I visited a limb-fitting clinic whose forearm amputees leave their electric arms in the drawer: too heavy, or too dear to replace. The clinic wants an electric forearm prosthesis with a gripper hand, as a tool for kitchen and desk, about 60 a year. Its own technicians fit and repair them.

- Grip: hold things from a 10 mm pen to an 80 mm mug, up to 500 g. Shut to fully open in 5 s at most. A 20 N knock on a fingertip must break nothing.
- Control: by the muscles left in the forearm, with the opening following the effort. Wearers refuse gel and bare metal on the skin.
- Setting: with the sound hand the wearer bends the wrist through at least 75° and turns the grip at least 90° each way. Both settings hold under the payload.
- Fit: the stump is nearly round, 60 mm across near its end and 67 mm across 80 mm higher up. Straight, with the fingers shut, the arm is at most 420 mm long. It weighs 330 g with its battery.
- Power: the clinic stocks rechargeable 9 V blocks (6LR61, 48.5 × 26.5 × 17.5 mm). One must last six hours at a grip every 30 seconds, and be changed with one hand.
- Surroundings: indoors, all day, with dust and crumbs but no wet work. Whatever lies on the skin comes off for washing.
- Cost: parts and labour below 700 euros an arm.

We would make it ourselves. We have a machine shop, a sewing room, plaster and laminating benches, vacuum forming, sheet-metal work, printers for several plastics and a rubber press. Our usual suppliers do injection moulding, castings, springs, laser cutting, circuit boards and plating.

## Design

**How hard three pads must press**

The payload weighs 4.9 N. I take a friction of 0.6 between silicone and a mug. Two pads would then need 4.1 N each, and a round mug could roll out between them. Three need 2.7 N each and centre the object, so I choose three fingers at 120°.

One motor per finger loses on mass. A small linear servo weighs 34 g, so three take 102 g of the 330 g and triple the dearest bought part. One servo therefore pulls all three fingers through a hub on its rod. Its lead screw keeps the grip without current.

A fingertip lies about 92 mm from its root joint, so 2.7 N asks 0.25 N m of each finger. A fixed pivot with a crank is the obvious linkage, but at this servo's 14 N a finger the crank would be at least 18 mm long, and that is the barrel's whole radius. Instead each finger's root rides on the hub, and a guide pin 8 mm from the root runs up a straight rail at 16°. As the rod extends, the fingers slide out and swing open. The rod moves 21.7 mm for 44° of swing, or 28 mm per radian.

The servo comes with 100:1 gears (23 N, 12 mm/s) or 210:1 (48 N, about 42 N warm, 5.7 mm/s). With 42 N each finger gets 42 × 28 / 3 = 390 N mm before friction. I reckon that friction of 0.1 in rails and pivots leaves about 270 N mm, or 2.9 N at the tip. The faster gears, with 20 N when warm, would leave 1.4 N and drop the payload. I take 210:1 and accept 21.7 / 5.7 = 3.8 s to open.

The fingertips hinge on a second, sprung joint, so that they settle on uneven objects and give way by up to 30°. The stainless torsion spring gives about 12 N mm a degree and is preloaded 9°. A full pinch bends it only some 3° more.

**Play at the root, seen at the tip**

Play in a rail grows by 92 / 7.4 at the fingertip. Printed grooves with 0.25 mm on each side would let a tip wander 6 mm. So the palm plate is printed 0.1 mm full, and one T-slot cutter mills its grooves to 2.9 mm for pins with 2.8 mm flats. That leaves 1.2 mm at the tip, before the small play of the pivots.

A 20 N knock makes 20 × 92 / 7.4 = 249 N at the guide pin. A round pin would bear on a line; two flat acetal shoes bear on 14.3 mm², at 17 MPa. At the root about 230 N on 3.9 × 2.5 mm of ABS is 23 MPa. Both stay under the 40 MPa or so at which ABS yields, but bending in the links and in the grooves' lips isn't worked out yet.

**What turns, and what sits still**

The servo lies along the barrel. If it stood still while the fingers turned, the rod would need a thrust swivel. I let servo, rails and fingers turn together as one cylinder, held between the two body halves. A rib in the body runs in the cylinder's groove and takes thrust, and a lug stops it at 100° each way. A dry O-ring, 2.5 mm thick in 2.0 mm of room, holds the setting with about 0.6 N m. A full mug held 40 mm off the axis asks 0.2 N m.

The tube stands on a shoulder for closing, and a stainless yoke round the motor takes the rearward push. The motor's upper corners sweep a radius of 9.6 mm and the controller board lies at 10.3 mm, so the yoke's rear bar turns in a collar that keeps the tail from swinging into the board.

The battery could ride on the socket, but then its leads would cross the wrist. Under the barrel its centre lies 28 mm behind the wrist axle and balances part of the fingers' weight.

The wrist is a 5 mm stainless axle through a fork. Three disc springs press a rubber washer on each side with 180 N. Payload and hand ask up to 0.6 N m, with the load at the fingertips; even at a friction of 0.3 the washers hold 2 × 180 × 0.3 × 7.7 = 832 N mm. The fork is 37 mm wide inside and 89 mm deep, because the barrel's rear end, 67 mm from the axle, swings in between its arms when the wrist is straight.

**A socket that leaves the muscle free**

A closed laminated cup would cover the muscle and cost bench hours for every arm. I print fork, cup and two 3 mm tongues as one ABS frame, with its axis at 40° to the printer's bed, so that no layer runs straight across a tongue. Wide slits lie between the tongues. A fabric supporter slips over them, and two straps with hook tape close it on a panel of loop pile. With the straps undone it pulls off for washing.

The sensor sits over one slit. Electrodes would need the skin contact that wearers refuse. Here two 5 mm foam pads hold a white reflector 4.5 mm from a photo sensor's window; a bulging muscle squeezes the foam, and the signal rises with the effort. Tensing opens the hand, relaxing closes it.

**Sixty sets, few tools to pay off**

There are thirteen ABS shapes. At 3,000 euros a mould, injection tools would put 650 euros on each arm in the first year, nearly the whole cost aim. So they are printed, and drilled or reamed where pins and screws run. The two kinds of silicone cap have simple press moulds. Pins, arbors and sleeves are turned, the yoke is laser-cut, and cloth is cut flat and sewn. Servo, battery, switches, connectors, O-rings and fasteners are bought.

The sensor's lead runs inside the socket, through a cable tie, and hangs in a loop at the wrist before its 2.5 mm plug. The servo's leads lie in a slack loop that pays out as the cylinder turns. A screwed bar clamps the battery's leads, so that drawing the cell never pulls on the board. The controller cuts the drive at 0.46 A, or once a current above 0.33 A stops rising.

Assembly starts with the fingers. They slide up the palm plate's grooves from the rear, the hub follows, and three pins join them. The servo and its yoke are clamped between the shells; nose, finger set and palm cap follow. Board, switch and leads go into one body half, then the cylinder, then the other half with six screws. The hand then goes into the fork, and the supporter over the tongues. For service the wrist axle comes out first, and then the same six screws open the body; the clinic's technicians have yet to try fitting and repair.

**Check against the note**

- Payload, 10 to 80 mm: the pads meet when shut, and the hand opens to 90 mm. I estimate 5.2 N of hold in a pinch and 7.5 N on an 80 mm mug taken from the side, against 4.9 N; to be tested. The pinch has only 6% in hand; if it falls short, the rails must lie flatter, for which the opening time has room. Missed for a full, wide mug taken from above at the middle of the pads, where they flare: about 1 N. A hot one would scald whoever it drops on, so before release the fingertips and their caps must get pads that stand steep enough at 80 mm to carry it from above too. Their shape has to be worked out and tested, and may cost some of the opening beyond 80 mm, but not the pinch on a pen; until then a mug must be taken from the side.
- Opening time: met, 3.8 s, though it will feel slow.
- 20 N knock: to be tested. The joints' bearing pressures pass on paper; their bending has still to be calculated. The servo's screw sees 20 × 92 / 28 = 66 N, more than it can drive. Its maker's limit for a standing load must be checked before release, and if that is lower, the hub needs a spring that yields first.
- Muscle control without gel or metal on the skin: met in layout; the proportional feel is to be tested.
- Wrist: met, 90°. Grip rotation: met, 100° each way. Holding: the wrist meets it; the O-ring's friction is to be tested.
- Stump: met where it bears, with 60 mm inside the lining near its end and 67 mm between the tongues' pads 80 mm higher.
- Length: met, about 375 mm with the fingers shut and 380 mm at their longest position.
- Mass: missed, about 365 g by my estimate. The socket, with supporter and sensor, takes some 148 g and is the place to save. Before release the 35 g that are too many must go, first from its printed frame, through openings in the cup and thinner walls; how much can go has to be worked out against the frame's strength and stiffness. As they are about a third of the frame (roughly 100 cm³ of ABS), the hand's printed pieces must give up what it can't spare, and a finished arm has to be weighed. The model has neither this saving nor the steeper fingertip pads yet: its printed pieces are still the heavy ones, and its pads still flare.
- Six hours: to be tested. The 500 mAh cell allows 83 mA on average.
- Battery change: one thumb presses and slides the latch, and a foam cushion pops the cover. The wrist must be bent first, since a straight one leaves the cell no way out past the socket, and the cell must be pulled off its snap connector with the same hand. To be tested with wearers.
- Dust and crumbs: to be tested. The seam has a greased ring, but the finger slots are open; if crumbs jam the rails, the slots need flexible covers.
- Washing: met; the supporter comes off, and the sensor slips out of its pocket first.
- Cost: not costed, so parts and labour must be added up against the 700 euros before release. The single servo, the printed pieces and the standard battery serve it.

design.py (build123d, millimetres) builds the pieces and their assembly, and ends with product, the parts list, where each made piece names the folder of its shop programs. Its other words: bodies: what moves as one, the first standing still; joins: how the copies of a body hold; joints: a tree, each at 0 in the pose drawn; after: joints that move first; holds_by: the pair that keeps a setting, or hand, or load; flexible: thin and springy; stops: copies that meet at the end of a range; loops: pins that close a linkage; springs: their two ends; cables: drawn only; order: each copy with the way it comes from, and how far; show: about six seconds of the product at work; stands: false if it is held, hung or bolted down; mounted: what a wall, door or bench holds; in_place: wound, tied or threaded where it sits; carries: the load of its use; yearly: how many are made in a year; spec: the ratings, loads, sizes and flows of such a product; drives: what moves each axis; tools: tool points with their payload. Part 1 of 2:

FILE: design.py
"""Three-finger electric forearm prosthesis: hand, socket with its supporter, and muscle-bulge sensor."""
from bisect import bisect
from functools import cache
from itertools import accumulate
from math import acos, atan, atan2, copysign, cos, degrees, hypot, pi, radians, sin, tan

from build123d import *


HEIGHT, LEAN = 110.6, 45
WRIST = 33
WRIST_RANGE = (0, 90)
ROLL, ROLL_RANGE = 15, 100
SWING, OPEN = 43, 62.5  # proximal links from the hand's axis; open is 90 between one tip and the other two, with all play taken up
MEET, SHUT, YIELD = 21.1, 18.4, 5  # the pads meet before the rod's stop, and the knuckles then yield
TIP_REST = 30
PLAY = 0.25  # between printed pieces that move
LEAD_IN = 0.3

# Socket: z runs from the wrist axis (y) to the elbow. Rows: z, half width in y, x from, x to, fullness
SOCKET = [(0, 27, -18.5, 18.5, 3.5), (20, 27, -18.5, 19, 3.5), (50, 26.5, -20.5, 22, 2.9), (75, 26.5, -23, 25.5, 2.4),
          (100, 27.5, -25, 28.5, 2.1), (125, 29, -28, 30, 2), (150, 31.5, -31.5, 32, 2), (170, 34, -35, 33, 2),
          (200, 36.1, -39.6, 32.6, 2), (232, 38.3, -44.4, 32.3, 2), (262, 40.4, -48.9, 32, 2)]
SOCKET_WALL, TONGUE_WALL = 2.5, 3
FORK_ROOM = [(20, 17, -9, 9, 2.4), (32, 20, -13, 13.5, 2.4), (50, 22.5, -17, 18.5, 2.4)]
FORK_GAP, FORK_STRAIGHT, FORK_ROOT = 37, 55, 89
FORK_BEVEL = [(-7.5, 27.3), (-17, 20.6)]  # across each arm's end: z, y
PRINT_RISE = 40  # of the socket's axis over the printer's bed, so that the layers run along tongues and fork
TWIST = 45  # of the tongues against the wrist axis
TONGUE_END = 85  # height on the supporter's cone; the end is half round
SLIT = [(0, -12.5), (14, -7.5), (25, 6), (39, 31), (50, 52), (57, 70), (64, 81), (72, 87)]  # degrees to each side, height on the supporter's cone
TIE_ANGLE, TIE_R, TIE_Z, TIE_PITCH, TIE_W, TIE_T = 35, 27.6, 100, 5, 2.5, 1  # the sensor lead's cable tie

# Wrist: three disc springs on a through axle press a rubber washer between each fork arm and the body with 180 N
AXLE_D, AXLE_HEAD_D, AXLE_HEAD_H, AXLE_SEAT = 5, 10, 1.5, -25
AXLE_SLOT = 1.2, 0.6  # across the head: width, depth
AXLE_END, THREAD_START, THREAD_PITCH, NUT_SEAT = 27.2, 23, 0.8, 21.8
CROSS_PIN, CROSS_HOLE, CROSS_Y = (2, 10), 1.98, -23.6  # ISO 2338; it lies in a slot under the head
NUT_WASHER, WRIST_NUT = (10, 5.3, 1), (8, 2.5)  # ISO 7089, ISO 4035
DISC, DISC_H = (10, 5.2, 0.4), 0.5  # DIN 2093 B 10, 0.7 high when free
DOG_R, DOG_ANGLES, DOG_Y = (12.6, 18.9), (66, 93), 16  # a dog on the far arm ends the range in a rebate of the body
AXLE_HOLE = 5.1
FRICTION_D, FRICTION_HOLE, FRICTION_T, FRICTION_SEAT = 22, 5.5, 1, 18.95

# Supporter: cloth on a cone. Outlines: degrees round the arm from -y toward +x, height on the cone, corner length
CUFF_AT, CUFF_TILT, CUFF_R, CUFF_TAPER = (-1, 0, 170), -4.5, 34, 0.07
CLOTH, THIN_CLOTH, PAD = 1.5, 1, 2
LINING_LAYER = -TONGUE_WALL - THIN_CLOTH
HEM = TONGUE_END + 10
RADIAL_PANEL = [(-20, 6, 0), (45, 0, 25), (110, -3, 0), (88, 68, 0), (72, HEM, 7), (18, HEM, 7), (14, 68, 0)]
# The supporter opens between the ulnar panel and the front panel, which is of loop pile; the straps' hook tapes close it
OPENING = [(-92, 68, 0), (-112, 63, 0), (-112, -5, 0)]
FRONT_PANEL = [(-98, 5, 0), (-82, 12, 6), (-20, 6, 0), (14, 68, 0), (-45, 61, 20), *OPENING]
BACK_SEAM = 148.5  # the sensor stands in a notch beside it
SENSOR_NOTCH = [(BACK_SEAM - a, h, 0) for a, h in ((0, -3), (0, 17.5), (27, 17.5), (27, 46.5), (0, 46.5), (0, 62))]
ULNAR_PANEL = [*OPENING[::-1], (-106, HEM, 8), (-164, HEM, 8), (-178, 68, 4), (BACK_SEAM - 360, 62, 0), (BACK_SEAM - 360, -3, 0)]
BACK_PANEL = [(110, -3, 0), *SENSOR_NOTCH, (122, 61, 12), (88, 68, 0)]
# Each half of the lining runs up behind a tongue. It is sewn through welts of webbing to the panels, over the tongue's end and along the rim
LINING = [(0, -12, 0), (125, -12, 0), (125, 62, 0), (88, 64, 6), (72, HEM, 7), (18, HEM, 7), (11, 64, 5), (0, 64, 0)]
LINING_WING = [(-55, -12, 0), LINING[0], LINING[-1], (-55, 62, 0)]
TONGUE_PAD = [(-30, 60, 4), (30, 60, 4), (24, 91, 6), (-24, 91, 6)]
WELT = [(-27, TONGUE_END, 0), (27, TONGUE_END, 0), (26, HEM, 7), (-26, HEM, 7)]
RIM_WELT = [(-40, 51, 0), (0, 51, 0), (4, 61, 0), (-40, 61, 0)]
STRAPS = [[(-170, 1, 0), (-112, 1, 5), (-73, 13, 11), (-73, 37, 11), (-112, 40, 5), (-170, 38, 0)],
          [(-170, 42, 0), (-112, 42, 5), (-72, 41, 9), (-72, 62, 9), (-112, 64, 5), (-170, 66, 0)]]
TABS = [[(-128, 2, 2), (-112, 2, 3), (-75, 14, 10), (-75, 36, 10), (-112, 39, 3), (-128, 38, 2)],
        [(-128, 43, 2), (-112, 43, 3), (-74, 42, 8), (-74, 61, 8), (-112, 63, 3), (-128, 63, 2)]]
HOOK_TAPES = [[(-111, 4, 2), (-77, 15, 8), (-77, 35, 8), (-111, 38, 2)], [(-111, 44, 2), (-76, 43, 6), (-76, 60, 6), (-111, 61, 2)]]
HOOKS = 0.5  # they sink into the pile

# Sensor: z runs outward from the lining, y along the arm
SENSOR_ANGLE, SENSOR_HEIGHT = 135, 32
SENSOR_W, SENSOR_L, SENSOR_BOX, SENSOR_WALL, SENSOR_DEPTH = 16, 28, 13, 1.3, 2.6
SENSOR_BOARD, WINDOW_T, SPACER = (13, 10), 0.5, (15, 7, 5)  # the spacers carry a white reflector 4.5 clear of the window
SENSOR_RIM = WINDOW_T + SPACER[2]
SENSOR_FLOOR = SENSOR_RIM + SENSOR_DEPTH
POCKET_L, POCKET_WING, POCKET_BEND = 34, 19, 2
LEAD_D, LEAD_X, LEAD_Z = 2, 4.3, SENSOR_RIM + 1.1

# Hand: x runs from the rear face to the fingers, z toward the back of the hand
BARREL_R, REAR_R, REAR_TAPER, SEAM_X = 18, 16.5, 10, 86.3
WALL = 1.8
WRIST_X, WRIST_Z = 67, -27
BOSS_R, BOSS_HALF, BOSS_FULL, BOSS_Y = 20.6, 20, 4.6, 18.1
# Rows of the belly: x, half width, lowest z, z of the widest line, fullness, length of the blends into barrel and boss
BELLY = [(10.6, 12, -37.5, -23, 5, 1), (12.2, 13.9, -39.6, -23, 6, 1), (15.2, 15.2, -41, -23, 6, 1.5), (20, 15.5, -41.5, -23, 6, 2),
         (34, 15.5, -42, -22, 6, 3), (50, 15.4, -45.5, -22, 4.4, 5), (65, 15.2, -47.5, -21, 3.2, 6), (77, 15, -45.5, -20, 2.8, 6),
         (84, 14.6, -42, -19, 2.8, 6), (89, 13.6, -36.5, -18, 2.8, 5), (91.5, 11.5, -31.5, -17, 2.8, 4), (93, 8, -24, -16, 2.8, 3)]
LIP_Z = -11.5  # under this the belly laps over the seam
COVER_RIB, COVER_RIB_Z = (1.2, 18), -26  # grip rib across the battery cover: height, length

# Inside the body
BATTERY, BATTERY_END, TERMINAL_H, TERMINAL_PITCH = (48.5, 26.5, 17.5), 62.9, 2.1, 12.7  # IEC 6LR61, with its longest case of 46.4
BAY_TOP, BAY_W, BAY_H, COVER_X, COVER_WALL = -18.5, 27.1, 18.1, 20, 1.2
BAY_Z = BAY_TOP - BAY_H / 2
SNAP = (2.3, 24, 12.5)
CUSHION, CUSHION_X, CUSHION_Z = (6, 18, 5), 66.5, -34.5  # foam that keeps the cell from rattling, and pops the cover when its latch is pressed
LATCH_Z, LATCH_T, LATCH_W, LATCH_X, BARB, GUIDE_Y, GUIDE_X, GUIDE_PLAY = -39.5, 1.4, 14, 37, 1.4, (7.7, 10.5), 35, 0.15
LATCH_TOP = LATCH_Z + LATCH_T
THUMB_X, THUMB_W, THUMB_Z, THUMB_RIB = 30, 8, -43.6, (2.4, 0.6)  # press-and-slide pad on the latch; its ribs' pitch and height
BODY_SCREWS = [(25, -15), (48, -15), (62.8, 13), (76, -39), (50, -40.4), (80, -22.5)]  # the last two have spigots
SNAP_LEAD_D, CORE_D = 1.2, 0.8  # AWG 24; AWG 28, the thickest that a JST SH contact takes
# A screwed bar presses the snap's two leads onto the ridges of a groove, and so takes the pull on them
ANCHOR_AT, ANCHOR_L, ANCHOR_T, ANCHOR_PITCH, ANCHOR_LEAD_Z, ANCHOR_BITE = (36.5, -8, -15.1), 13, 4, 7, -12, 0.3
ANCHOR_GUARD = 2.5, 1.2  # a lip between the screws' heads and the cell: height, thickness
ANCHOR_SCREWS, ANCHOR_PILOT = [(ANCHOR_AT[0] + side * ANCHOR_PITCH / 2, ANCHOR_AT[2]) for side in (-1, 1)], 6.2
SPLICE, SPLICE_AT = (2.4, 8), (50, -13.8, -4)  # joins the snap's black lead to the plug's
SCREW_SEAT, PILOT_D, SCREW_HOLE, HEAD_HOLE, SCREW_BOSS = 7, 1.7, 2.4, 4.6, 7.2
BODY_HOLE = 2.6  # medium clearance for the six ST2.2 screws through the far half
# The front spigot sets the halves to each other in a round seat; the rear one only clocks them, in a slot that points at the front one
SPIGOT_D, SPIGOT_H, SPIGOT_PLAY, SPIGOT_SLOT = 4.6, 1.2, 0.2, 0.6
JOURNAL_R, JOURNAL_X, GROOVE_R, GROOVE_X, LUG, LUG_L = 16, (66.8, 89), 13.9, (74.6, 77.7), 25, 3.3
BRAKE_BORE, BRAKE_CORD, BRAKE_X, BRAKE_GROOVE = 28, 2.5, 80.8, (14.2, 3.3)  # dry O-ring of 50 Shore A, squeezed 20% by the body halves
BOARD, BOARD_X, BOARD_Z = (39, 19, 0.8), 2, 10.3
BOARD_TOP = BOARD_Z + BOARD[2]
JACK, BUTTON, BUTTON_X, BUTTON_TRAVEL, PLUNGER_D = (11.5, 5, 3.4), (3.2, 4.2, 2.5), 29.5, 0.2, 4
JACK_Z = BOARD_TOP + JACK[2] / 2
# Plunger, which lies 0.4 down in its dish: radius, height
PLUNGER = [(0, 0), (2.8, 0), (3, 0.2), (3, 1.9), (PLUNGER_D / 2, 1.9), (PLUNGER_D / 2, 3.7), (1.7, 4), (0, 4)]
SERVO_Y, POWER_Y, HEADER, HEADER_PITCH, SERVO_PLUG, POWER_SOCKET = 4.3, -5.3, (2.5, 7.6, 2.5), 2.54, 14, (4.2, 4, 2.9)
SWITCH_AT, SWITCH, KNOB, KNOB_L, KNOB_TRAVEL = (85, -7, -31.8), (3.6, 8.6, 3.7), 1.5, 7, 2

# Linear servo, L12 class
MOTOR_X, MOTOR_W, MOTOR_DROP, TUBE, TUBE_END, ROD_D, ROD_L, ROD_HEX = (3, 32, 40), 15, 3, 12, 76.5, 9, 35, 8
CLAMP_X, CLAMP_Y, CLAMP_SEAT, CLAMP_GAP, CLAMP_PILOT = 71, 9.6, 3.8, 0.3, 10.4
# The yoke is the servo's rear shoulder: it passes behind the motor case, and the clamp screws pin its two eyes
YOKE_T, YOKE_BAR, YOKE_LEG, YOKE_PLAY, YOKE_EYE, YOKE_HOLE = 0.91, 1.2, 2, 0.1, 5.6, 2.25
# Its legs taper beside the motor, and its bar turns in a collar of the rear wall, which keeps the steel off the controller board
YOKE_TAPER, COLLAR_D, COLLAR_X = (1, 1.5), 20, 2.4
YOKE_R = MOTOR_W / 2 + YOKE_PLAY + YOKE_TAPER[0]

# Nose and palm
NOSE_X, NOSE_TAPER_X, PALM_X, NOSE_END_R, SLOT_X = 87.5, 98, 104, 17.8, 96.4
SLOT_CORNER = 1
ROOF = [(NOSE_X, 13.2), (92, 14.8), (SLOT_X, 16.9)]  # over the links' backs: x, radius
RING_CORD = 1.5  # dirt seal of 50 Shore A, greased, squeezed 20% in the seam
PALM = [(17.8, PALM_X), (17.7, 111.8), (14.8, 116), (11.4, 116), (7, 112), (0, 112)]  # outside of the cap: radius, x
PALM_CORE = [(16.2, PALM_X), (16.2, 105.4), (16.8, 105.4), (16.8, 110), (16.3, 112), (14.2, 115), (11.8, 115), (7.4, 111)]
KNUCKLE_ROOM = 10.8, 11.5  # outer and inner radius of the dips in the cap's rim, in which the knuckles lie when the hand is shut
STUD_D, STUD_BARB, STUD_X, STUD_HOLLOW = 6.2, 0.5, (107.8, 109.6), 3.6  # of the cap, in the hole through which the hub's screw goes in
PALM_SCREW_R, PALM_SEAT, POST_R, POST_X, POST_PLAY = 11, 107.1, 14.5, 86.1, 0.2
STEP_X, KEYWAY = 94, 50  # the posts thicken here for the rails' front ends; three keyways of so many degrees clock the nose
HUB_REAR, HUB_FACE, HUB_LUG_R, HUB_HOLE, HUB_ROOM_D = -3.2, 3.3, 3, 3.4, 11.4  # from the root pins, which lie level with the rod's end

# Fingers: x along each link, z outward
FINGER_ANGLES = (180, 60, 300)
J1_X, J1_R, EYE, LINK_W = 93, 7.4, (41.2, -2.4), 8.7
ROOT_R, ROOT_W, ROOT_L = 3, 4.2, 3.5
LINK_BACK, LINK_FRONT, EYE_R = [(22.2, 4), (7.7, 2.3)], [(17.2, -3.7), (28.2, -3.5)], 7.6
PIN_D, PIN_SEAT, PIN_HOLE, PIN_WAY = 2.525, 2.5, 2.57, 2.8  # pressed into the hub's reamed lugs, through a hole in the posts
KNURL_D, KNURL_L = 2.6, 1.9  # over the crests of a diamond knurl on the end that goes in last: it bites into its lug and keeps the pin off the rails
# The guide pin turns in its link. Its ends are flat shoes, which bear with 14 mm2: 3 MPa in a grip, 17 under 20 N on a fingertip
GUIDE_AT, GUIDE_D, GUIDE_HOLE, GUIDE_L, GUIDE_BOSS_R, SHOE = (7.1, -3.6), 4.96, 5, 12.7, 4.1, 2.8
RAIL, RAIL_PLAY, TRACK_D, RUN_OUT = 16, 0.05, 13, 1.1  # greased grooves; the outer wall shuts the finger, the inner one opens it
TRACK_W, LIP_END = SHOE + 2 * RAIL_PLAY, 111.9
CHEEK_R, WEB = 5, (-75, 82)  # the fingertip's web, whose two shoulders end its travel
# The spring gives 11.9 N mm a degree, and is wound tighter as the tip yields
WIRE, COIL_D, COIL_PITCH, COIL_ROOM, LEGS, LEG_ANGLES, PRELOAD = 1.6, 11, 1.65, (13.1, 5.4), (15.5, 34), (-35, 0), 9
J2_SCREW, J2_HOLE, J2_HEAD_Y, J2_NUT, J2_NUT_Y = (2.6, 0.45, 14), 2.8, -6.6, (5, 1.6), 5.8
SLEEVE, SLEEVE_HOLE = (4.54, J2_HOLE, 2 * J2_NUT_Y), 4.6  # it runs through both cheeks, so head and nut clamp only brass
SLEEVE_MOUTH = 2 * (J2_SCREW[0] + J2_HEAD_Y + J2_NUT_Y)
ARBOR, ARBOR_MOUTH = (8.6, SLEEVE_HOLE, 5), 6.6
CAP_WALL, CAP_WINDOW = 0.9, (116, 258)
# Rows of the finger cap: x, half width, z of the pad, z of the back, bevel
FINGER = [(0, 8.3, -8.8, 8.8, 2.3), (7, 8.3, -8.5, 8.6, 2.4), (14, 8.2, -8.6, 7.8, 2.5), (23, 7.9, -10, 4.6, 2.6),
          (30, 7.7, -11.6, 2.7, 2.8), (41, 7.1, -10.7, 0.9, 2.6), (51.8, 6.4, -9.5, -0.2, 2.4), (53, 5.6, -8.7, -1, 2.1)]

# Frames
AXIAL = Plane((0, 0, 0), (0, 0, -1), (1, 0, 0))
ARM = Pos(0, 0, HEIGHT) * Rot(-LEAN, 0, 0)
LAY = Rot(0, 0, 45) * Rot(0, 90 - PRINT_RISE, 0)  # the socket frame in the printer, from corner to corner
CONE = Pos(CUFF_AT) * Rot(0, CUFF_TILT, 0)
CUFF = ARM * CONE
TIE = Pos(sum(SOCKET[4][2:4]) / 2, 0, TIE_Z) * Rot(0, 0, TIE_ANGLE) * Pos(0, TIE_R, 0) * Rot(-94, 0, 0)
HAND = ARM * Rot(0, 90 + WRIST, 0) * Pos(-WRIST_X, 0, -WRIST_Z)
CYLINDER = HAND * Rot(ROLL, 0, 0)
ROOTS = [CYLINDER * Rot(a, 0, 0) * Pos(J1_X, 0, J1_R) for a in FINGER_ANGLES]
LINKS = [root * Rot(0, -SWING, 0) for root in ROOTS]
SHOES = [link * Pos(GUIDE_AT[0], 0, GUIDE_AT[1]) * Rot(0, SWING - RAIL, 0) for link in LINKS]
KNUCKLES = [link * Pos(EYE[0], 0, EYE[1]) for link in LINKS]
TIPS = [knuckle * Rot(0, TIP_REST, 0) for knuckle in KNUCKLES]
FINGER_PLANES = [Plane.XZ.rotated((a, 0, 0)) for a in FINGER_ANGLES]
PALM_SCREWS = [Vector(0, 0, PALM_SCREW_R).rotate(Axis.X, a + 60) for a in FINGER_ANGLES]
TO_X, TO_Y = Rot(0, 90, 0), Rot(-90, 0, 0)


def polar(r, angle, at=(0, 0)):
    return at[0] + r * cos(radians(angle)), at[1] + r * sin(radians(angle))


def guide_pin(swing):
    """Where a guide pin lies on its rail: x and radius."""
    lever = [polar(GUIDE_AT[1], a + 90, polar(GUIDE_AT[0], a)) for a in (swing, SWING)]
    return J1_X + lever[1][0] + (lever[0][1] - lever[1][1]) / tan(radians(RAIL)), J1_R + lever[0][1]


def rod_travel(swing):
    return guide_pin(swing)[0] - polar(GUIDE_AT[1], swing + 90, polar(GUIDE_AT[0], swing))[0] - J1_X


def cuff_r(height, layer=0):
    return CUFF_R + CUFF_TAPER * height + layer


STROKE = rod_travel(SHUT), rod_travel(OPEN)
HUB_STOP, PILOT_X = J1_X + STROKE[0] + HUB_REAR, J1_X + STROKE[1] + HUB_FACE
TRACK = Pos(guide_pin(OPEN)[0], 0, guide_pin(OPEN)[1]) * Rot(0, -RAIL, 0)  # x runs up a finger's grooves, from its open position
TRACK_L = (guide_pin(OPEN)[0] - POST_X) / cos(radians(RAIL)) + TRACK_D / 2
WRAP = 720 + LEG_ANGLES[1] - TIP_REST - LEG_ANGLES[0]
COIL_RISE = COIL_PITCH * WRAP / 360
SENSOR = CUFF * Rot(0, 0, SENSOR_ANGLE) * Pos(0, -cuff_r(SENSOR_HEIGHT, -TONGUE_WALL), SENSOR_HEIGHT) * Rot(90 + degrees(atan(CUFF_TAPER)), 0, 0)
SENSOR_TOP = SENSOR_FLOOR + SENSOR_WALL
POCKET_CORNER = SENSOR_W / 2, cuff_r(SENSOR_HEIGHT, SENSOR_TOP - TONGUE_WALL)
POCKET_FOLD = round(degrees(atan2(*POCKET_CORNER) + acos(cuff_r(SENSOR_HEIGHT, CLOTH) / hypot(*POCKET_CORNER)))) + 2


# ---- Sections and features

def even(rows, count):
    """Rows at even steps, on curves that pass through the given ones and never overshoot them."""
    steps = [hypot(b[0] - a[0], max(abs(v - u) for u, v in zip(a[1:4], b[1:4]))) for a, b in zip(rows, rows[1:])]
    rates = [[(v - u) / h for u, v in zip(a, b)] for a, b, h in zip(rows, rows[1:], steps)]
    slopes = [rates[0], *([2 * p * q / (p + q) if p * q > 0 else 0 for p, q in zip(a, b)] for a, b in zip(rates, rates[1:])), rates[-1]]
    out = []
    for i in range(count):
        s, k = i * sum(steps) / (count - 1), 0
        while k < len(steps) - 1 and s > steps[k]:
            s, k = s - steps[k], k + 1
        t, h = s / steps[k], steps[k]
        out.append([(1 + 2 * t) * (1 - t) ** 2 * a + t * (1 - t) ** 2 * h * p + t * t * (3 - 2 * t) * b + t * t * (t - 1) * h * q
                    for a, b, p, q in zip(rows[k], rows[k + 1], slopes[k], slopes[k + 1])])
    return out


def arch(fine, way, count=16):
    """A spline along many points that leaves in one direction and comes back in the opposite one."""
    run = [0, *accumulate((b - a).length for a, b in zip(fine, fine[1:]))]
    spots = [(bisect(run, s := run[-1] * k / count) - 1, s) for k in range(1, count)]
    points = [fine[0], *(fine[i] + (fine[i + 1] - fine[i]) * ((s - run[i]) / (run[i + 1] - run[i])) for i, s in spots), fine[-1]]
    step = Vector(way) * (run[-1] / count)
    return Edge.make_spline(points, [step, -step], parameters=list(range(count + 1)), scale=False)


def oval(z, half, x0, x1, n):
    """The two halves of a section of the socket. Fullness 2 is an ellipse, 6 nearly square."""
    turns = [k * pi / 200 for k in range(201)]
    return [arch([Vector((x0 + x1 + way * (x1 - x0) * round(sin(t), 9) ** (2 / n)) / 2, half * copysign(abs(cos(t)) ** (2 / n), cos(t)), z)
                  for t in turns], (way, 0, 0)) for way in (1, -1)]


def belly_section(x, half, low, mid, n, blend, inset=0):
    """A section of the belly, so far under its skin, with the blends into the wrist boss and the barrel."""
    def norm(a, b, power):
        return (abs(a) ** power + abs(b) ** power) ** (1 / power)

    def blended(a, b):
        return min(a, b) - max(blend - abs(a - b), 0) ** 2 / (4 * blend)

    def outside(y, z):
        belly = (norm(y / half, (z - mid) / (mid - low if z < mid else mid), n if z < mid else 4) - 1) * half
        boss = (norm(hypot(x - WRIST_X, z - WRIST_Z) / BOSS_R, y / BOSS_HALF, BOSS_FULL) - 1) * BOSS_R
        barrel = hypot(y, z) - BARREL_R + 0.15 * max(z - shoulder, 0)
        return blended(blended(belly, boss), barrel) > -inset

    fine, shoulder = [], -9 if x > COVER_X else -(BARREL_R ** 2 - half ** 2) ** 0.5
    for k in range(91):
        near, far = 0, 40
        while far - near > 0.001:
            r = (near + far) / 2
            near, far = (near, r) if outside(*polar(r, 2 * k - 90, (0, -12))) else (r, far)
        fine.append(polar(near, 2 * k - 90, (0, -12)))
    return Wire([arch([Vector(x, way * y, z) for y, z in fine], (0, way, 0), 28) for way in (1, -1)])


def outline(points, radius=0):
    """A flat face through the points, its corners rounded."""
    with BuildSketch() as face:
        area = sum(a[0] * b[1] - a[1] * b[0] for a, b in zip(points, [*points[1:], points[0]]))
        Polygon(*(points if area > 0 else points[::-1]), align=None)
        if radius:
            fillet(face.vertices(), radius)
    return face.sketch


def rectangle(u, v):
    return outline([(u[0], v[0]), (u[1], v[0]), (u[1], v[1]), (u[0], v[1])])


def sector(r, start, end, at=(0, 0)):
    """A fan that reaches past the radius r between two angles."""
    return outline([at, *(polar(1.5 * r, start + (end - start) * k / 4, at) for k in range(5))])


def ring_sector(inner, outer, start, end, at=(0, 0)):
    with BuildSketch() as face:
        with Locations(at):
            Circle(outer)
            Circle(inner, mode=Mode.SUBTRACT)
        add(sector(outer, start, end, at), mode=Mode.INTERSECT)
    return face.sketch


def block(x, y, z, mode=Mode.ADD, radius=0):
    """A box feature between two x, two y and two z, its edges along x rounded."""
    face = outline([(y[0], z[0]), (y[1], z[0]), (y[1], z[1]), (y[0], z[1])], radius)
    extrude(Plane.YZ.offset(x[0]) * face, x[1] - x[0], mode=mode)


def span(size, middle=0):
    return middle - size / 2, middle + size / 2


def slab(face, y, plane=Plane.XZ, mode=Mode.ADD):
    """A side outline (x, z), extruded between two y."""
    extrude(plane.offset(-y[0]) * face, y[0] - y[1], dir=plane.z_dir, mode=mode)


def turned(points, plane=Plane.XY, mode=Mode.ADD):
    """A revolved feature: (radius, height) points about the plane's normal."""
    side = Plane(plane.origin, plane.x_dir, -plane.y_dir)
    revolve(side * outline(points), Axis(plane.origin, plane.z_dir), mode=mode)


def round_bar(d, start, end, plane=Plane.XY, mode=Mode.ADD):
    turned([(0, start), (d / 2, start), (d / 2, end), (0, end)], plane, mode)


def bore(d, start, end, plane=Plane.XY, lead=0):
    """A hole along the plane's normal, with a lead-in chamfer at its start."""
    mouth = [(d / 2 + lead, start), (d / 2, start + copysign(lead, end - start))] if lead else [(d / 2, start)]
    turned([(0, start), *mouth, (d / 2, end), (0, end)], plane, Mode.SUBTRACT)


def hexagon(flats, start, end, plane=Plane.XY, mode=Mode.ADD):
    extrude(plane.offset(start) * outline([polar(flats / 3 ** 0.5, 60 * k) for k in range(6)]), end - start, mode=mode)


def across(x=0, z=0):
    """The plane whose normal runs along y through x, z."""
    return Plane((x, 0, z), (1, 0, 0), (0, 1, 0))


def along(y, z):
    """The plane whose normal runs along x through y, z."""
    return Plane((0, y, z), AXIAL.x_dir, AXIAL.z_dir)


# ---- Socket and wrist

def slit_section(r):
    """A slit's outline, so far from the socket's axis: its edges stand square to the wall."""
    flat = Edge.make_spline([(CUFF_R * radians(a), h) for a, h in [(-a, h) for a, h in SLIT[:0:-1]] + SLIT])
    edge = Edge.make_spline([(r * tan(p.X / CUFF_R), -r, p.Y) for p in (flat @ (k / 30) for k in range(31))], parameters=list(range(31)))
    return Face(Wire([edge, Edge.make_line(edge @ 1, edge @ 0)]))


def slits():
    """The two slits between the radial and the ulnar tongue."""
    for angle in (-TWIST, 180 - TWIST):
        loft([CONE * Rot(0, 0, angle) * slit_section(r) for r in (8, 55)], ruled=True, mode=Mode.SUBTRACT)


def tongue_ends():
    """Cuts both tongues to length, with a round edge toward the supporter's pockets."""
    r, radius = cuff_r(TONGUE_END - TONGUE_WALL / 2, -TONGUE_WALL / 2), TONGUE_WALL / 2 + LEAD_IN
    cone = Plane(CONE * Rot(0, 0, TWIST))
    with BuildSketch(Plane(cone.origin, cone.x_dir, -cone.y_dir), mode=Mode.PRIVATE) as beyond:
        add(rectangle(span(16, r), (TONGUE_END - radius, TONGUE_END + 20)))
        with Locations((r, TONGUE_END - radius)):
            Circle(radius, mode=Mode.SUBTRACT)
    revolve(beyond.sketch, Axis(cone.origin, cone.z_dir), mode=Mode.SUBTRACT)


def socket():
    walls = [TONGUE_WALL if z > CUFF_AT[2] else SOCKET_WALL for z, *_ in SOCKET]
    walled = [(z, half - t, x0 + t, x1 - t, n) for (z, half, x0, x1, n), t in zip(SOCKET, walls)][3:]
    crown = oval(*SOCKET[0])[0]
    with BuildPart() as frame:
        loft([Face(Wire(oval(*row))) for row in even(SOCKET, 25)])
        revolve(Face(Wire([crown, Edge.make_line(crown @ 1, crown @ 0)])), Axis.Y, 180)
        with BuildSketch(Plane.YZ):  # fork
            with Locations((0, FORK_STRAIGHT)):
                Ellipse(FORK_GAP / 2, FORK_ROOT - FORK_STRAIGHT)
                Rectangle(FORK_GAP, 100, align=(Align.CENTER, Align.MAX))
        extrude(amount=50, both=True, mode=Mode.SUBTRACT)
        fillet([e for e in frame.edges().filter_by(GeomType.BSPLINE) if abs((e @ 0.5).Y) < FORK_GAP / 2 + 0.1 and (e @ 0.5).Z < FORK_ROOT], 1)
        for side in (1, -1):
            bevel = outline([(side * y, z) for z, y in (*FORK_BEVEL, (FORK_BEVEL[1][0], 30))])
            extrude(Plane.YZ * bevel, 20, both=True, mode=Mode.SUBTRACT)
        loft([Face(Wire(oval(*row))) for row in even(FORK_ROOM + walled, 25)], mode=Mode.SUBTRACT)
        slits()
        with BuildSketch(Plane(CONE * Rot(0, 0, SENSOR_ANGLE) * Rot(90, 0, 0))):  # way for the sensor's lead
            with Locations(SLIT[0]):
                SlotCenterToCenter(18, 2 * LEAD_D, rotation=90)
        extrude(amount=50, mode=Mode.SUBTRACT)
        for x in span(TIE_PITCH):
            bore(3.4, -5, 2, Plane(TIE * Pos(x, 0, 0)))
        tongue_ends()
        bore(AXLE_HEAD_D + 0.5, -30, AXLE_SEAT, across())
        bore(AXLE_HOLE, AXLE_SEAT, 0, across(), LEAD_IN)
        block(span(CROSS_PIN[0] + 0.2), (AXLE_SEAT, CROSS_Y + CROSS_PIN[0] / 2 + PLAY), span(CROSS_PIN[1] + 0.25), Mode.SUBTRACT)
        bore(FRICTION_D + 0.4, -FRICTION_SEAT, FRICTION_SEAT, across())
        bore(AXLE_HOLE, FRICTION_SEAT, NUT_SEAT, across(), 0.3)
        bore(13.5, NUT_SEAT, 30, across())  # room for the nut's socket wrench
        slab(ring_sector(*DOG_R, *DOG_ANGLES), (DOG_Y, FORK_GAP / 2 + 1))
    return frame.part


def make_socket_frame():
    """Fork, cup and both tongues in one piece, lying as it is printed."""
    with BuildPart() as frame:
        with Locations(LAY):
            add(socket())
    return frame.part


AXLE = [(0, AXLE_SEAT - AXLE_HEAD_H), (AXLE_HEAD_D / 2 - 0.4, AXLE_SEAT - AXLE_HEAD_H), (AXLE_HEAD_D / 2, AXLE_SEAT - AXLE_HEAD_H + 0.4),
        (AXLE_HEAD_D / 2, AXLE_SEAT), (AXLE_D / 2, AXLE_SEAT), (AXLE_D / 2, AXLE_END - 0.5), (AXLE_D / 2 - 0.5, AXLE_END), (0, AXLE_END)]


def make_wrist_axle():
    with BuildPart() as axle:
        turned(AXLE)
        block(span(AXLE_HEAD_D + 1), span(AXLE_SLOT[0]), span(2 * AXLE_SLOT[1], AXLE[0][1]), Mode.SUBTRACT)
        bore(CROSS_HOLE, -AXLE_D, AXLE_D, across(0, CROSS_Y))
    return axle.part


def ring(outer, inner, high):
    with BuildPart() as piece:
        round_bar(outer, 0, high)
        bore(inner, 0, high)
    return piece.part


def make_friction_washer():
    return ring(FRICTION_D, FRICTION_HOLE, FRICTION_T)


# ---- Supporter and sensor

def pattern(corners):
    """A wedge from the cuff's axis that cuts an outline out of a layer of cloth, and its middle angle."""
    middle = (min(c[0] for c in corners) + max(c[0] for c in corners)) / 2
    flat = [Vector(CUFF_R * radians(a - middle), h) for a, h, _ in corners]
    bends = [[p + (flat[k - 1] - p).normalized() * c, p, p + (flat[(k + 1) % len(flat)] - p).normalized() * c] if c else [p]
             for k, (p, (_, _, c)) in enumerate(zip(flat, corners))]
    edges = []
    for bend, following in zip(bends, [*bends[1:], bends[0]]):
        edges += [Edge.make_bezier(*bend)] if len(bend) > 1 else []
        edges.append(Edge.make_line(bend[-1], following[0]))
    runs = [[edge @ (k / 8) for k in range(9)] for edge in edges]
    wires = [Wire([Edge.make_spline([Vector(r * tan(p.X / CUFF_R), -r, p.Y).rotate(Axis.Z, middle) for p in run], parameters=list(range(9)))
                   for run in runs]) for r in (8, 55)]
    return Solid.make_loft(wires, ruled=True), middle


def cloth(corners, layer, thickness, *more):
    """A piece cut flat and wrapped round the cuff, so far outside the frame. A wide one is given as several outlines side by side."""
    wedges, middles = zip(*map(pattern, (corners, *more)))
    with BuildPart() as piece:
        turned([(cuff_r(h, layer + t), h) for h, t in ((-30, 0), (-30, thickness), (110, thickness), (110, 0))],
               Plane.XY.rotated((0, 0, middles[0] + 90)))
        add(sum(wedges[1:], wedges[0]), mode=Mode.INTERSECT)
    return piece.part


def make_radial_panel():
    return cloth(RADIAL_PANEL, 0, CLOTH)


def make_ulnar_panel():
    return cloth(ULNAR_PANEL, 0, CLOTH)


def make_front_panel():
    return cloth(FRONT_PANEL, 0, CLOTH)


def make_back_panel():
    return cloth(BACK_PANEL, 0, CLOTH)


def make_lining():
    return cloth(LINING, LINING_LAYER, THIN_CLOTH, LINING_WING)


def tongue_pad(angle):
    """Spacer knit, sewn flat on the lining between the skin and the end of the tongue at that angle."""
    return cloth([(angle + a, h, c) for a, h, c in TONGUE_PAD], LINING_LAYER - PAD, PAD)


def make_tongue_welt():
    return cloth(WELT, -TONGUE_WALL, TONGUE_WALL)


def make_rim_welt():
    return cloth(RIM_WELT, -TONGUE_WALL, TONGUE_WALL)


def make_radial_pad():
    return tongue_pad(90 - TWIST)


def make_ulnar_pad():
    return tongue_pad(-90 - TWIST)


def make_lower_strap():
    return cloth(STRAPS[0], CLOTH, CLOTH)


def make_upper_strap():
    return cloth(STRAPS[1], CLOTH, CLOTH)


def make_lower_tab():
    return cloth(TABS[0], 2 * CLOTH, THIN_CLOTH)


def make_upper_tab():
    return cloth(TABS[1], 2 * CLOTH, THIN_CLOTH)


def make_lower_hook_tape():
    return cloth(HOOK_TAPES[0], CLOTH - HOOKS, HOOKS)


def make_upper_hook_tape():
    return cloth(HOOK_TAPES[1], CLOTH - HOOKS, HOOKS)


def make_sensor_pocket():
    centre = (SENSOR_W / 2, -POCKET_BEND)
    with BuildPart() as pocket:
        with BuildSketch(Plane.XZ):
            add(outline([(0, 0), (centre[0], 0), (centre[0], THIN_CLOTH), (0, THIN_CLOTH)]))
            with BuildSketch(mode=Mode.PRIVATE) as fold:
                with Locations(centre):
                    Circle(POCKET_BEND + THIN_CLOTH)
                    Circle(POCKET_BEND, mode=Mode.SUBTRACT)
                add(sector(5, 90 - POCKET_FOLD, 90, centre), mode=Mode.INTERSECT)
            add(fold.sketch)
            root = [polar(POCKET_BEND + t, 90 - POCKET_FOLD, centre) for t in (0, THIN_CLOTH)]
            add(outline(root + [polar(POCKET_WING, -POCKET_FOLD, p) for p in root[::-1]]))
            mirror(about=Plane.YZ)
        extrude(amount=POCKET_L / 2, both=True)
    return pocket.part


def plate(x, y, thickness, radius):
    with BuildPart() as piece:
        with BuildSketch():
            RectangleRounded(x, y, radius)
        extrude(amount=thickness)
    return piece.part


def make_sensor_case():
    with BuildPart() as case:
        with Locations((0, 0, SENSOR_RIM)):
            add(plate(SENSOR_W, SENSOR_L, SENSOR_TOP - SENSOR_RIM, 2))
        block(span(SENSOR_W - 2 * SENSOR_WALL), span(SENSOR_BOX - 2 * SENSOR_WALL), (0, SENSOR_FLOOR), Mode.SUBTRACT)
        block(span(LEAD_D + 0.2, LEAD_X), (-SENSOR_L, 0), (0, LEAD_Z + LEAD_D / 2 + 0.1), Mode.SUBTRACT)  # the lead is potted in here
    return case.part


def make_sensor_reflector():
    return plate(SENSOR_W, SENSOR_L, WINDOW_T, 2)


def make_sensor_board():
    return plate(*SENSOR_BOARD, BOARD[2], 1)


def make_sensor_window():
    return plate(SENSOR_W, SENSOR_BOX, WINDOW_T, 0.5)


def make_foam_spacer():
    return plate(*SPACER, 1.5)


# ---- Hand body

@cache
def hand_skin():
    with BuildPart() as skin:
        turned([(0, 0), (REAR_R, 0), (BARREL_R, REAR_TAPER), (BARREL_R, SEAM_X + 1), (0, SEAM_X + 1)], AXIAL)
        fillet(skin.edges().filter_by(GeomType.CIRCLE).sort_by(Axis.X)[1], 15)
        fillet(skin.edges().filter_by(GeomType.CIRCLE).sort_by(Axis.X)[0], 1.2)
        loft([Face(belly_section(*row)) for row in even(BELLY, 44)])
        bore(2 * (BARREL_R + PLAY), SEAM_X, PALM_X, AXIAL)
        block((SEAM_X, PALM_X), span(50), (LIP_Z, 25), Mode.SUBTRACT)
        for side in (1, -1):
            block((30, PALM_X), (side * BOSS_Y, side * 25), (-60, 0), Mode.SUBTRACT)
    return skin.part


def hand_room():
    """The hollow of the body, less its ribs and bosses."""
    bore_r, (sx, sy, sz) = BARREL_R - WALL, SWITCH_AT
    with BuildPart() as room:
        loft([Face(belly_section(*row, WALL + 0.2)) for row in even(BELLY[4:-2], 24)])
        block((LATCH_X + 6, SEAM_X + 1), (2.6 - BOSS_Y, BAY_W / 2), (-60, -14.5), Mode.INTERSECT)
        block((BODY_SCREWS[0][0], BATTERY_END), span(BAY_W - 4.6), (BAY_TOP - 3, -6))
        bore(2 * BARREL_R, JOURNAL_X[0] - 1, PALM_X, AXIAL)  # the journal's wall
        turned([(0, WALL), (REAR_R - WALL + 0.3, WALL), (bore_r, REAR_TAPER), (bore_r, SEAM_X - 0.3), (bore_r + 0.3, SEAM_X), (0, SEAM_X)], AXIAL)
        turned([(GROOVE_R + PLAY, GROOVE_X[0] + 0.5), (GROOVE_R + 0.7, GROOVE_X[0]), (17, GROOVE_X[0]), (17, GROOVE_X[1] - 0.3),
                (GROOVE_R + PLAY, GROOVE_X[1] - 0.3)], AXIAL, Mode.SUBTRACT)  # thrust rib
        stop = ring_sector(13, 17, ROLL_RANGE + LUG, 360 - ROLL_RANGE - LUG)
        extrude(AXIAL.offset(JOURNAL_X[0] - 0.4) * stop, -LUG_L, mode=Mode.SUBTRACT)
        for side in (1, -1):
            block((0, BOARD_X + BOARD[0] + 2), (side * 8.6, side * 17), (BOARD_Z - 1.4, BARREL_R), Mode.SUBTRACT)
        block((WRIST_X, PALM_X), (-17, -12.8), span(3.6, WRIST_Z), Mode.SUBTRACT)  # rib under the near friction face
        bore(COLLAR_D, WALL, COLLAR_X, AXIAL)  # collar round the yoke's bar
        block((WALL, BOARD_X + BOARD[0] + 0.1), span(BOARD[1] + 0.5), (BOARD_Z, BOARD_TOP + 0.3))
        bore(2 * (WRIST_X - BATTERY_END), -20, 20, across(WRIST_X, WRIST_Z))  # tube round the axle
        block((CUSHION_X, CUSHION_X + WALL), span(40), (CUSHION_Z - CUSHION[0] / 2, WRIST_Z), Mode.SUBTRACT)  # wall behind the cushion
        for x, z in BODY_SCREWS:
            bore(5.2, -20, 20, across(x, z))
            bore(SCREW_BOSS, SCREW_SEAT - 1.5 if z > BAY_TOP else -20, 20, across(x, z))
        for x, z in BODY_SCREWS[:2]:
            block(span(2.4, x), span(40), (BAY_TOP, z), Mode.SUBTRACT)  # ribs that guide the battery
        top, corner, bottom, front = BODY_SCREWS[2:]  # webs from these bosses to the wall
        block(span(5.4, top[0]), span(40), (top[1], BARREL_R), Mode.SUBTRACT)
        block((top[0] - 3.7, top[0]), (SCREW_SEAT - 1.5, 20), (top[1], BARREL_R), Mode.SUBTRACT)
        block((corner[0] - 1.5, PALM_X), span(40), (-55, corner[1] + 3.9), Mode.SUBTRACT)
        block(span(4.4, bottom[0]), span(40), (-55, bottom[1]), Mode.SUBTRACT)
        block((front[0], PALM_X), span(40), span(2.4, front[1]), Mode.SUBTRACT)
        block((sx - SWITCH[0] + 0.3, PALM_X), (-20, 0), span(SWITCH[2] + 3.2, sz), Mode.SUBTRACT)
    return room.part


@cache
def hand_body():
    sx, sy, sz = SWITCH_AT
    with BuildPart() as body:
        add(hand_skin())
        add(hand_room(), mode=Mode.SUBTRACT)
        block((0, COVER_X), span(40), (-50, BAY_TOP), Mode.SUBTRACT)
        block((COVER_X, BATTERY_END), span(BAY_W), span(BAY_H, BAY_Z), Mode.SUBTRACT, 2)
        block((13, 17.5), span(9), (BAY_TOP, -13), Mode.SUBTRACT)  # way for the battery's leads
        block((13.8, 16.8), (0, 20), (BAY_TOP, BAY_TOP + 1.4), Mode.SUBTRACT)  # they lie in here while the battery slides out
        block((COVER_X, GUIDE_X + 0.4), span(2 * (GUIDE_Y[1] + GUIDE_PLAY)), (LATCH_Z - GUIDE_PLAY, LATCH_TOP + GUIDE_PLAY), Mode.SUBTRACT)
        block((COVER_X, LATCH_X + 3.5), span(LATCH_W + 0.6), (LATCH_Z - GUIDE_PLAY, BAY_Z), Mode.SUBTRACT)
        block((LATCH_X, LATCH_X + 3.5), span(LATCH_W + 0.6), (LATCH_Z - BARB - GUIDE_PLAY, BAY_Z), Mode.SUBTRACT)
        block((COVER_X, LATCH_X + 3.5), span(THUMB_W + 0.6), (-50, BAY_Z), Mode.SUBTRACT)
        bore(4.4, -1, WALL + 0.1, along(0, JACK_Z))
        bore(2 * (YOKE_R + PLAY), MOTOR_X[0] - YOKE_BAR - 2 * PLAY, COLLAR_X, AXIAL)  # the servo's yoke turns in here
        bore(PLUNGER_D + 0.4, 15, 20, Plane((BUTTON_X, 0, 0)))
        turned([(0, BARREL_R - 1.2), (5, BARREL_R + 0.3), (0, BARREL_R + 0.3)], Plane((BUTTON_X, 0, 0)), Mode.SUBTRACT)
        block((sx - SWITCH[0], sx), span(SWITCH[1] + 0.3, sy), span(SWITCH[2] + 0.3, sz), Mode.SUBTRACT)
        block((sx - SWITCH[0], sx), (sy, 0), span(KNOB + 0.9, sz), Mode.SUBTRACT)
        block((sx, PALM_X), span(KNOB + KNOB_TRAVEL + 1, sy), span(KNOB + 0.9, sz), Mode.SUBTRACT)
        bore(AXLE_HOLE, -BOSS_Y, 20, across(WRIST_X, WRIST_Z), 0.4)
    return body.part


def make_near_body():
    (mid, face, _), groove = ANCHOR_AT, span(2 * SNAP_LEAD_D + 0.2, ANCHOR_LEAD_Z)
    floor = face - SNAP_LEAD_D - PLAY
    (rear, front), depth = BODY_SCREWS[-2:], SPIGOT_H + SPIGOT_PLAY
    slant = degrees(atan2(front[1] - rear[1], front[0] - rear[0]))
    with BuildPart() as half:
        add(hand_body())
        block((-5, PALM_X), (0, 30), (-60, 30), Mode.SUBTRACT)
        block(span(ANCHOR_L, mid), (-BAY_W / 2, face), (BAY_TOP, groove[1] + 1.2))  # seat of the lead clamp
        block(span(ANCHOR_L, mid), (floor, face), groove, Mode.SUBTRACT)
        for x, z in ANCHOR_SCREWS:
            block(span(1.6, x), (floor, face - SNAP_LEAD_D + ANCHOR_BITE), groove)
            bore(PILOT_D, face, face - ANCHOR_PILOT, across(x, z))
        bore(SPIGOT_D + SPIGOT_PLAY, 0, -depth, across(*front))
        for width, length, mode in ((SCREW_BOSS, SCREW_SEAT, Mode.ADD), (SPIGOT_D + SPIGOT_PLAY, depth, Mode.SUBTRACT)):
            with BuildSketch(Plane.XZ):  # the rear spigot's slot, in a boss that is as much longer
                with Locations(rear):
                    SlotCenterToCenter(SPIGOT_SLOT, width, rotation=slant)
            extrude(amount=length, mode=mode)
        for x, z in BODY_SCREWS:
            bore(PILOT_D, 0, -7.5, across(x, z))
    return half.part


def make_lead_clamp():
    low, high = BAY_TOP - ANCHOR_AT[2], ANCHOR_LEAD_Z + SNAP_LEAD_D + 0.5 - ANCHOR_AT[2]
    with BuildPart() as clamp:
        with BuildSketch(Plane.YZ):  # its back slopes clear of the turning servo
            add(outline([(0, low), (ANCHOR_T, low), (ANCHOR_T, HEAD_HOLE / 2), (1.4, high), (0, high)]))
            add(rectangle((0, ANCHOR_T + ANCHOR_GUARD[0]), (low, low + ANCHOR_GUARD[1])))
        extrude(amount=ANCHOR_L / 2, both=True)
        for x in span(ANCHOR_PITCH):
            bore(SCREW_HOLE, 0, ANCHOR_T, across(x))
    return clamp.part


def make_far_body():
    r, (sx, sy, sz) = SPIGOT_D / 2, SWITCH_AT
    with BuildPart() as half:
        add(hand_body())
        block((-5, PALM_X), (-30, 0), (-60, 30), Mode.SUBTRACT)
        block((sx - SWITCH[0] - 4, sx - SWITCH[0]), (sy - 3, 16), (sz + 0.8, sz + 4.6))  # post that backs the power switch
        for x, z in BODY_SCREWS[-2:]:
            turned([(0, 0), (r, 0), (r, LEAD_IN - SPIGOT_H), (r - LEAD_IN, -SPIGOT_H), (0, -SPIGOT_H)], across(x, z))
        for x, z in BODY_SCREWS:
            bore(BODY_HOLE, -2, SCREW_SEAT, across(x, z))
            bore(HEAD_HOLE, SCREW_SEAT, 20, across(x, z))
        ends = [a + 90 + limit for a, limit in zip(DOG_ANGLES, WRIST_RANGE)]
        for outer, start in ((DOG_R[1] + 0.4, ends[0]), (27, 180)):  # the dog's rebate, and its way in
            slab(ring_sector(DOG_R[0] - 0.4, outer, start, ends[1], (WRIST_X, WRIST_Z)), (DOG_Y - 0.35, 20), mode=Mode.SUBTRACT)
        (x, z), (low_x, low_z) = BODY_SCREWS[2], BODY_SCREWS[4]  # these two counterbores run out without a feather edge
        block(span(HEAD_HOLE - 0.4, x), (SCREW_SEAT, 20), (z, BARREL_R), Mode.SUBTRACT)
        block(span(HEAD_HOLE - 0.4, low_x), (11, 20), (-55, low_z), Mode.SUBTRACT)
    return half.part

def make_battery_cover():
    rim = COVER_X - 0.3
    with BuildPart() as cover:
        add(hand_skin())
        block((0, rim), span(40), (-50, BAY_TOP - 0.25), Mode.INTERSECT)
        block((BELLY[0][0] + COVER_WALL, rim), span(SNAP[1] + 0.6), (BAY_Z - SNAP[2] / 2 - 1, 0), Mode.SUBTRACT, 4)
        block((BATTERY_END - BATTERY[0] + TERMINAL_H - 0.4, rim), span(BAY_W), (BAY_TOP - BAY_H, 0), Mode.SUBTRACT, 2)
        back, tip, (pitch, rib) = BELLY[0][0], LATCH_X + 3, THUMB_RIB
        slab(outline([(rim, LATCH_Z), (LATCH_X, LATCH_Z), (LATCH_X, LATCH_Z - BARB), (LATCH_X + 0.8, LATCH_Z - BARB),
                      (tip, LATCH_Z), (tip, LATCH_TOP - 0.4), (LATCH_X - 2, LATCH_TOP), (rim, LATCH_TOP)]), span(LATCH_W))
        ribs = [(tip - pitch * (k + t), THUMB_Z - h) for k in range(4) for t, h in ((0, 0), (0.25, rib), (0.6, rib), (0.6, 0))]
        slab(outline([(THUMB_X, LATCH_Z), (tip, LATCH_Z), *ribs]), span(THUMB_W))
        slab(outline([(back - COVER_RIB[0] * t, COVER_RIB_Z + z) for t, z in ((0, -1.9), (1, -0.7), (1, 0.7), (0, 1.2))]), span(COVER_RIB[1]))
        for side in (1, -1):
            slab(outline([(rim, LATCH_Z), (GUIDE_X - 1, LATCH_Z), (GUIDE_X, LATCH_Z + LEAD_IN), (GUIDE_X, LATCH_TOP - LEAD_IN),
                          (GUIDE_X - 1, LATCH_TOP), (rim, LATCH_TOP)]), [side * y for y in GUIDE_Y])
    return cover.part


def make_battery_cushion():
    return plate(*CUSHION, 1)


def make_controller_board():
    return plate(*BOARD, 0.5)


def make_plunger():
    with BuildPart() as plunger:
        turned(PLUNGER)
    return plunger.part


# ---- Finger cylinder

def hub_room(start, end, *roof):
    """The way in which the hub runs: a bore for the rod, and a slot under this roof for each finger."""
    bore(HUB_ROOM_D, start, end, AXIAL)
    for plane in FINGER_PLANES:
        slab(outline([(start, 0), *roof, (end, 0)]), span(LINK_W + 2 * PLAY), plane, Mode.SUBTRACT)


@cache
def cylinder():
    (rear, front), stop = JOURNAL_X, HUB_STOP
    with BuildPart() as shells:
        turned([(0, rear), (JOURNAL_R - 0.4, rear), (JOURNAL_R, rear + 0.4), (JOURNAL_R, GROOVE_X[0]), (GROOVE_R, GROOVE_X[0]),
                (GROOVE_R, GROOVE_X[1]), (JOURNAL_R, GROOVE_X[1]), (JOURNAL_R, front - 0.4), (JOURNAL_R - 0.4, front), (0, front)], AXIAL)
        block((rear, TUBE_END), span(TUBE), span(TUBE), Mode.SUBTRACT, 2)
        bore(ROD_D + 1, TUBE_END, stop, AXIAL)
        hub_room(stop, POST_X, (stop, 10.8), (stop + 3, 10.8), (POST_X, 12.2))
        bore(2 * (POST_R + POST_PLAY), front, POST_X, AXIAL)  # seat of the palm plate's posts
        x0, x1 = span(BRAKE_GROOVE[1], BRAKE_X)
        turned([(BRAKE_GROOVE[0], x0), (BARREL_R, x0), (BARREL_R, x1), (BRAKE_GROOVE[0], x1)], AXIAL, Mode.SUBTRACT)
        for side in (1, -1):
            block((rear, GROOVE_X[0] - 2), span(10), (side * 8, side * 12), Mode.SUBTRACT, 1.5)
        eye = YOKE_EYE / 2 + PLAY
        block((rear, CLAMP_X + eye), span(2 * (CLAMP_Y + eye)), (-YOKE_T / 2, YOKE_T / 2 + PLAY), Mode.SUBTRACT)  # for the yoke's eyes
        for at in PALM_SCREWS:
            bore(3, POST_X, POST_X - 5.1, along(at.Y, at.Z))
    return shells.part


def make_upper_shell():
    with BuildPart() as shell:
        add(cylinder())
        split(bisect_by=Plane.XY.offset(CLAMP_GAP / 2))
        for y in (CLAMP_Y, -CLAMP_Y):
            bore(SCREW_HOLE, 0, CLAMP_SEAT, Plane((CLAMP_X, y, 0)))
        with BuildSketch(Plane((CLAMP_X, 0, CLAMP_SEAT))):
            with PolarLocations(CLAMP_Y + 4, 2, 90):
                SlotCenterToCenter(8, HEAD_HOLE)
        extrude(amount=JOURNAL_R, mode=Mode.SUBTRACT)
        block((HUB_STOP, PALM_X), span(22.4), (0, 1.3), Mode.SUBTRACT)
    return shell.part


def make_lower_shell():
    with BuildPart() as shell:
        add(cylinder())
        split(bisect_by=Plane.XY.offset(-CLAMP_GAP / 2), keep=Keep.BOTTOM)
        extrude(AXIAL.offset(JOURNAL_X[0]) * ring_sector(13.2, 15.5, -LUG, LUG), -LUG_L)
        for y in (CLAMP_Y, -CLAMP_Y):
            bore(PILOT_D, 0, -CLAMP_PILOT, Plane((CLAMP_X, y, 0)))
    return shell.part


def make_servo_yoke():
    rear, step = MOTOR_X[0], MOTOR_X[2] + 2 * PLAY
    case, tube, neck = MOTOR_W / 2 + YOKE_PLAY, TUBE / 2 + YOKE_PLAY, CLAMP_X - 10
    with BuildPart() as yoke:
        with BuildSketch():
            add(outline([(rear, 0), (rear, case), (step, case), (step + 3, tube), (CLAMP_X - 2, tube), polar(YOKE_EYE / 2, -70, (CLAMP_X, CLAMP_Y)),
                         polar(YOKE_EYE / 2, 115, (CLAMP_X, CLAMP_Y)), (neck, tube + YOKE_LEG), (step + 3.5, tube + YOKE_LEG),
                         (step + 0.5, case + YOKE_TAPER[1]), (rear - YOKE_BAR, YOKE_R), (rear - YOKE_BAR, 0)]))
            with Locations((CLAMP_X, CLAMP_Y)):
                Circle(YOKE_EYE / 2)
                Circle(YOKE_HOLE / 2, mode=Mode.SUBTRACT)
            mirror(about=Plane.XZ)
        extrude(amount=YOKE_T)
    return yoke.part


def nose_keys(inner, angle, mode):
    """A key, or its keyway, along the back of each post."""
    for a in FINGER_ANGLES:
        extrude(AXIAL.offset(STEP_X) * ring_sector(inner, NOSE_END_R - 1, *span(angle, a)), PALM_X - STEP_X, mode=mode)


def make_nose_guide():
    """It hoops the posts and the shells' rim, and the seam's ring presses it onto the posts' step."""
    with BuildPart() as nose:
        turned([(0, NOSE_X), (BARREL_R, NOSE_X), (BARREL_R, NOSE_TAPER_X), (NOSE_END_R, PALM_X), (0, PALM_X)], AXIAL)
        bore(2 * JOURNAL_R + 0.2, NOSE_X, JOURNAL_X[1] + POST_PLAY, AXIAL, LEAD_IN)
        bore(2 * (PALM_CORE[0][0] + POST_PLAY), PALM_X, STEP_X, AXIAL)
        nose_keys(POST_R - 1, KEYWAY - 2, Mode.ADD)
        bore(2 * (POST_R + POST_PLAY), PALM_X, NOSE_X, AXIAL, LEAD_IN)
        hub_room(NOSE_X, PALM_X, *ROOF, (PALM_X, 20))
        for a in FINGER_ANGLES:
            with BuildSketch(Plane.XY.rotated((a, 0, 0))):
                with Locations((PALM_X, 0)):
                    RectangleRounded(2 * (PALM_X - SLOT_X), LINK_W + 2 * PLAY, SLOT_CORNER)
            extrude(amount=BARREL_R + 1, mode=Mode.SUBTRACT)
    return nose.part


def finger_notches():
    """Room in the palm for the links when the hand is open."""
    notch = outline([(PILOT_X, 5.2), (111, 7.7), (113.8, 10.3), (117, 10.8), (117, 20), (PALM_X, 20), (PALM_X, 5.2)])
    for plane in FINGER_PLANES:
        slab(notch, span(LINK_W + 2 * PLAY), plane, Mode.SUBTRACT)


def knuckle_rooms(radius):
    centre = (Pos(J1_X + STROKE[0], 0, J1_R) * Rot(0, -SHUT, 0) * Pos(EYE[0], 0, EYE[1])).position
    with Locations(*[centre.rotate(Axis.X, a) for a in FINGER_ANGLES]):
        Sphere(radius, mode=Mode.SUBTRACT)


def palm_core():
    """The palm plate's blank, over whose front the cap fits. It ends short where the grooves run out, so that they leave no feather edge."""
    with BuildPart() as core:
        turned([(0, POST_X), (POST_R - LEAD_IN, POST_X), (POST_R, POST_X + LEAD_IN), (POST_R, STEP_X), (PALM_CORE[0][0], STEP_X),
                *PALM_CORE[1:], (0, PALM_CORE[-1][1])], AXIAL)
        knuckle_rooms(KNUCKLE_ROOM[1])
        for plane in FINGER_PLANES:
            slab(rectangle((LIP_END, 117), (0, 20)), span(TRACK_D), plane, Mode.SUBTRACT)
    return core.part


def make_palm_plate():
    """Its three posts guide the hub and hold both rails of every finger, as grooves in their flanks; its core stops the hub."""
    with BuildPart() as palm:
        add(palm_core())
        hub_room(POST_X, PILOT_X, (POST_X, 20), (PILOT_X, 20))
        nose_keys(POST_R, KEYWAY, Mode.SUBTRACT)
        finger_notches()
        bore(STUD_D, PILOT_X, 112, AXIAL)
        turned([(0, STUD_X[0] - 0.5), (STUD_D / 2, STUD_X[0] - 0.5), (STUD_D / 2 + STUD_BARB + 0.1, STUD_X[0] + 0.5),
                (STUD_D / 2 + STUD_BARB + 0.1, STUD_X[1]), (0, STUD_X[1])], AXIAL, Mode.SUBTRACT)
        for a, plane in zip(FINGER_ANGLES, FINGER_PLANES):
            with BuildSketch(Plane(Rot(a, 0, 0) * TRACK)):
                with Locations(((RUN_OUT - TRACK_L) / 2, 0)):
                    SlotCenterToCenter(TRACK_L + RUN_OUT, TRACK_D)
            extrude(amount=TRACK_W / 2, both=True, mode=Mode.SUBTRACT)
            bore(PIN_WAY, -BARREL_R, BARREL_R, Plane(Rot(a, 0, 0) * across(J1_X, J1_R).location))
            slab(rectangle((PALM_CORE[-1][1], 117), (0, 20)), span(LINK_W + 2 * PLAY), plane, Mode.SUBTRACT)  # the notch meets the dimple square
        for at in PALM_SCREWS:
            bore(SCREW_HOLE, POST_X, PALM_SEAT, along(at.Y, at.Z))
            bore(4.4, PALM_SEAT, 117, along(at.Y, at.Z))
    return palm.part


def palm_form():
    """The palm cap's outside."""
    with BuildPart() as form:
        with BuildSketch(Plane((0, 0, 0), AXIAL.x_dir, -AXIAL.y_dir)) as side:
            add(outline([*PALM, (0, PALM_X)]))
            for corner, radius in zip(PALM[1:-1], (8, 1.6, 1.6, 5)):
                fillet(side.vertices().sort_by_distance((*corner, 0))[0], radius)
        revolve(axis=Axis.X)
        knuckle_rooms(KNUCKLE_ROOM[0])
    return form.part


def make_palm_cap():
    """A bead round its skirt and a stud under the dimple hold it on the palm plate."""
    r, floor, (tip, neck) = STUD_D / 2, PALM_CORE[-1][1], STUD_X
    with BuildPart() as cap:
        add(palm_form())
        add(palm_core(), mode=Mode.SUBTRACT)
        turned([(r, floor), (r, neck), (r + STUD_BARB, neck), (r + STUD_BARB, neck - 0.6), (r - LEAD_IN, tip),
                (STUD_HOLLOW / 2, tip), (STUD_HOLLOW / 2, floor)], AXIAL)
        finger_notches()
    return cap.part
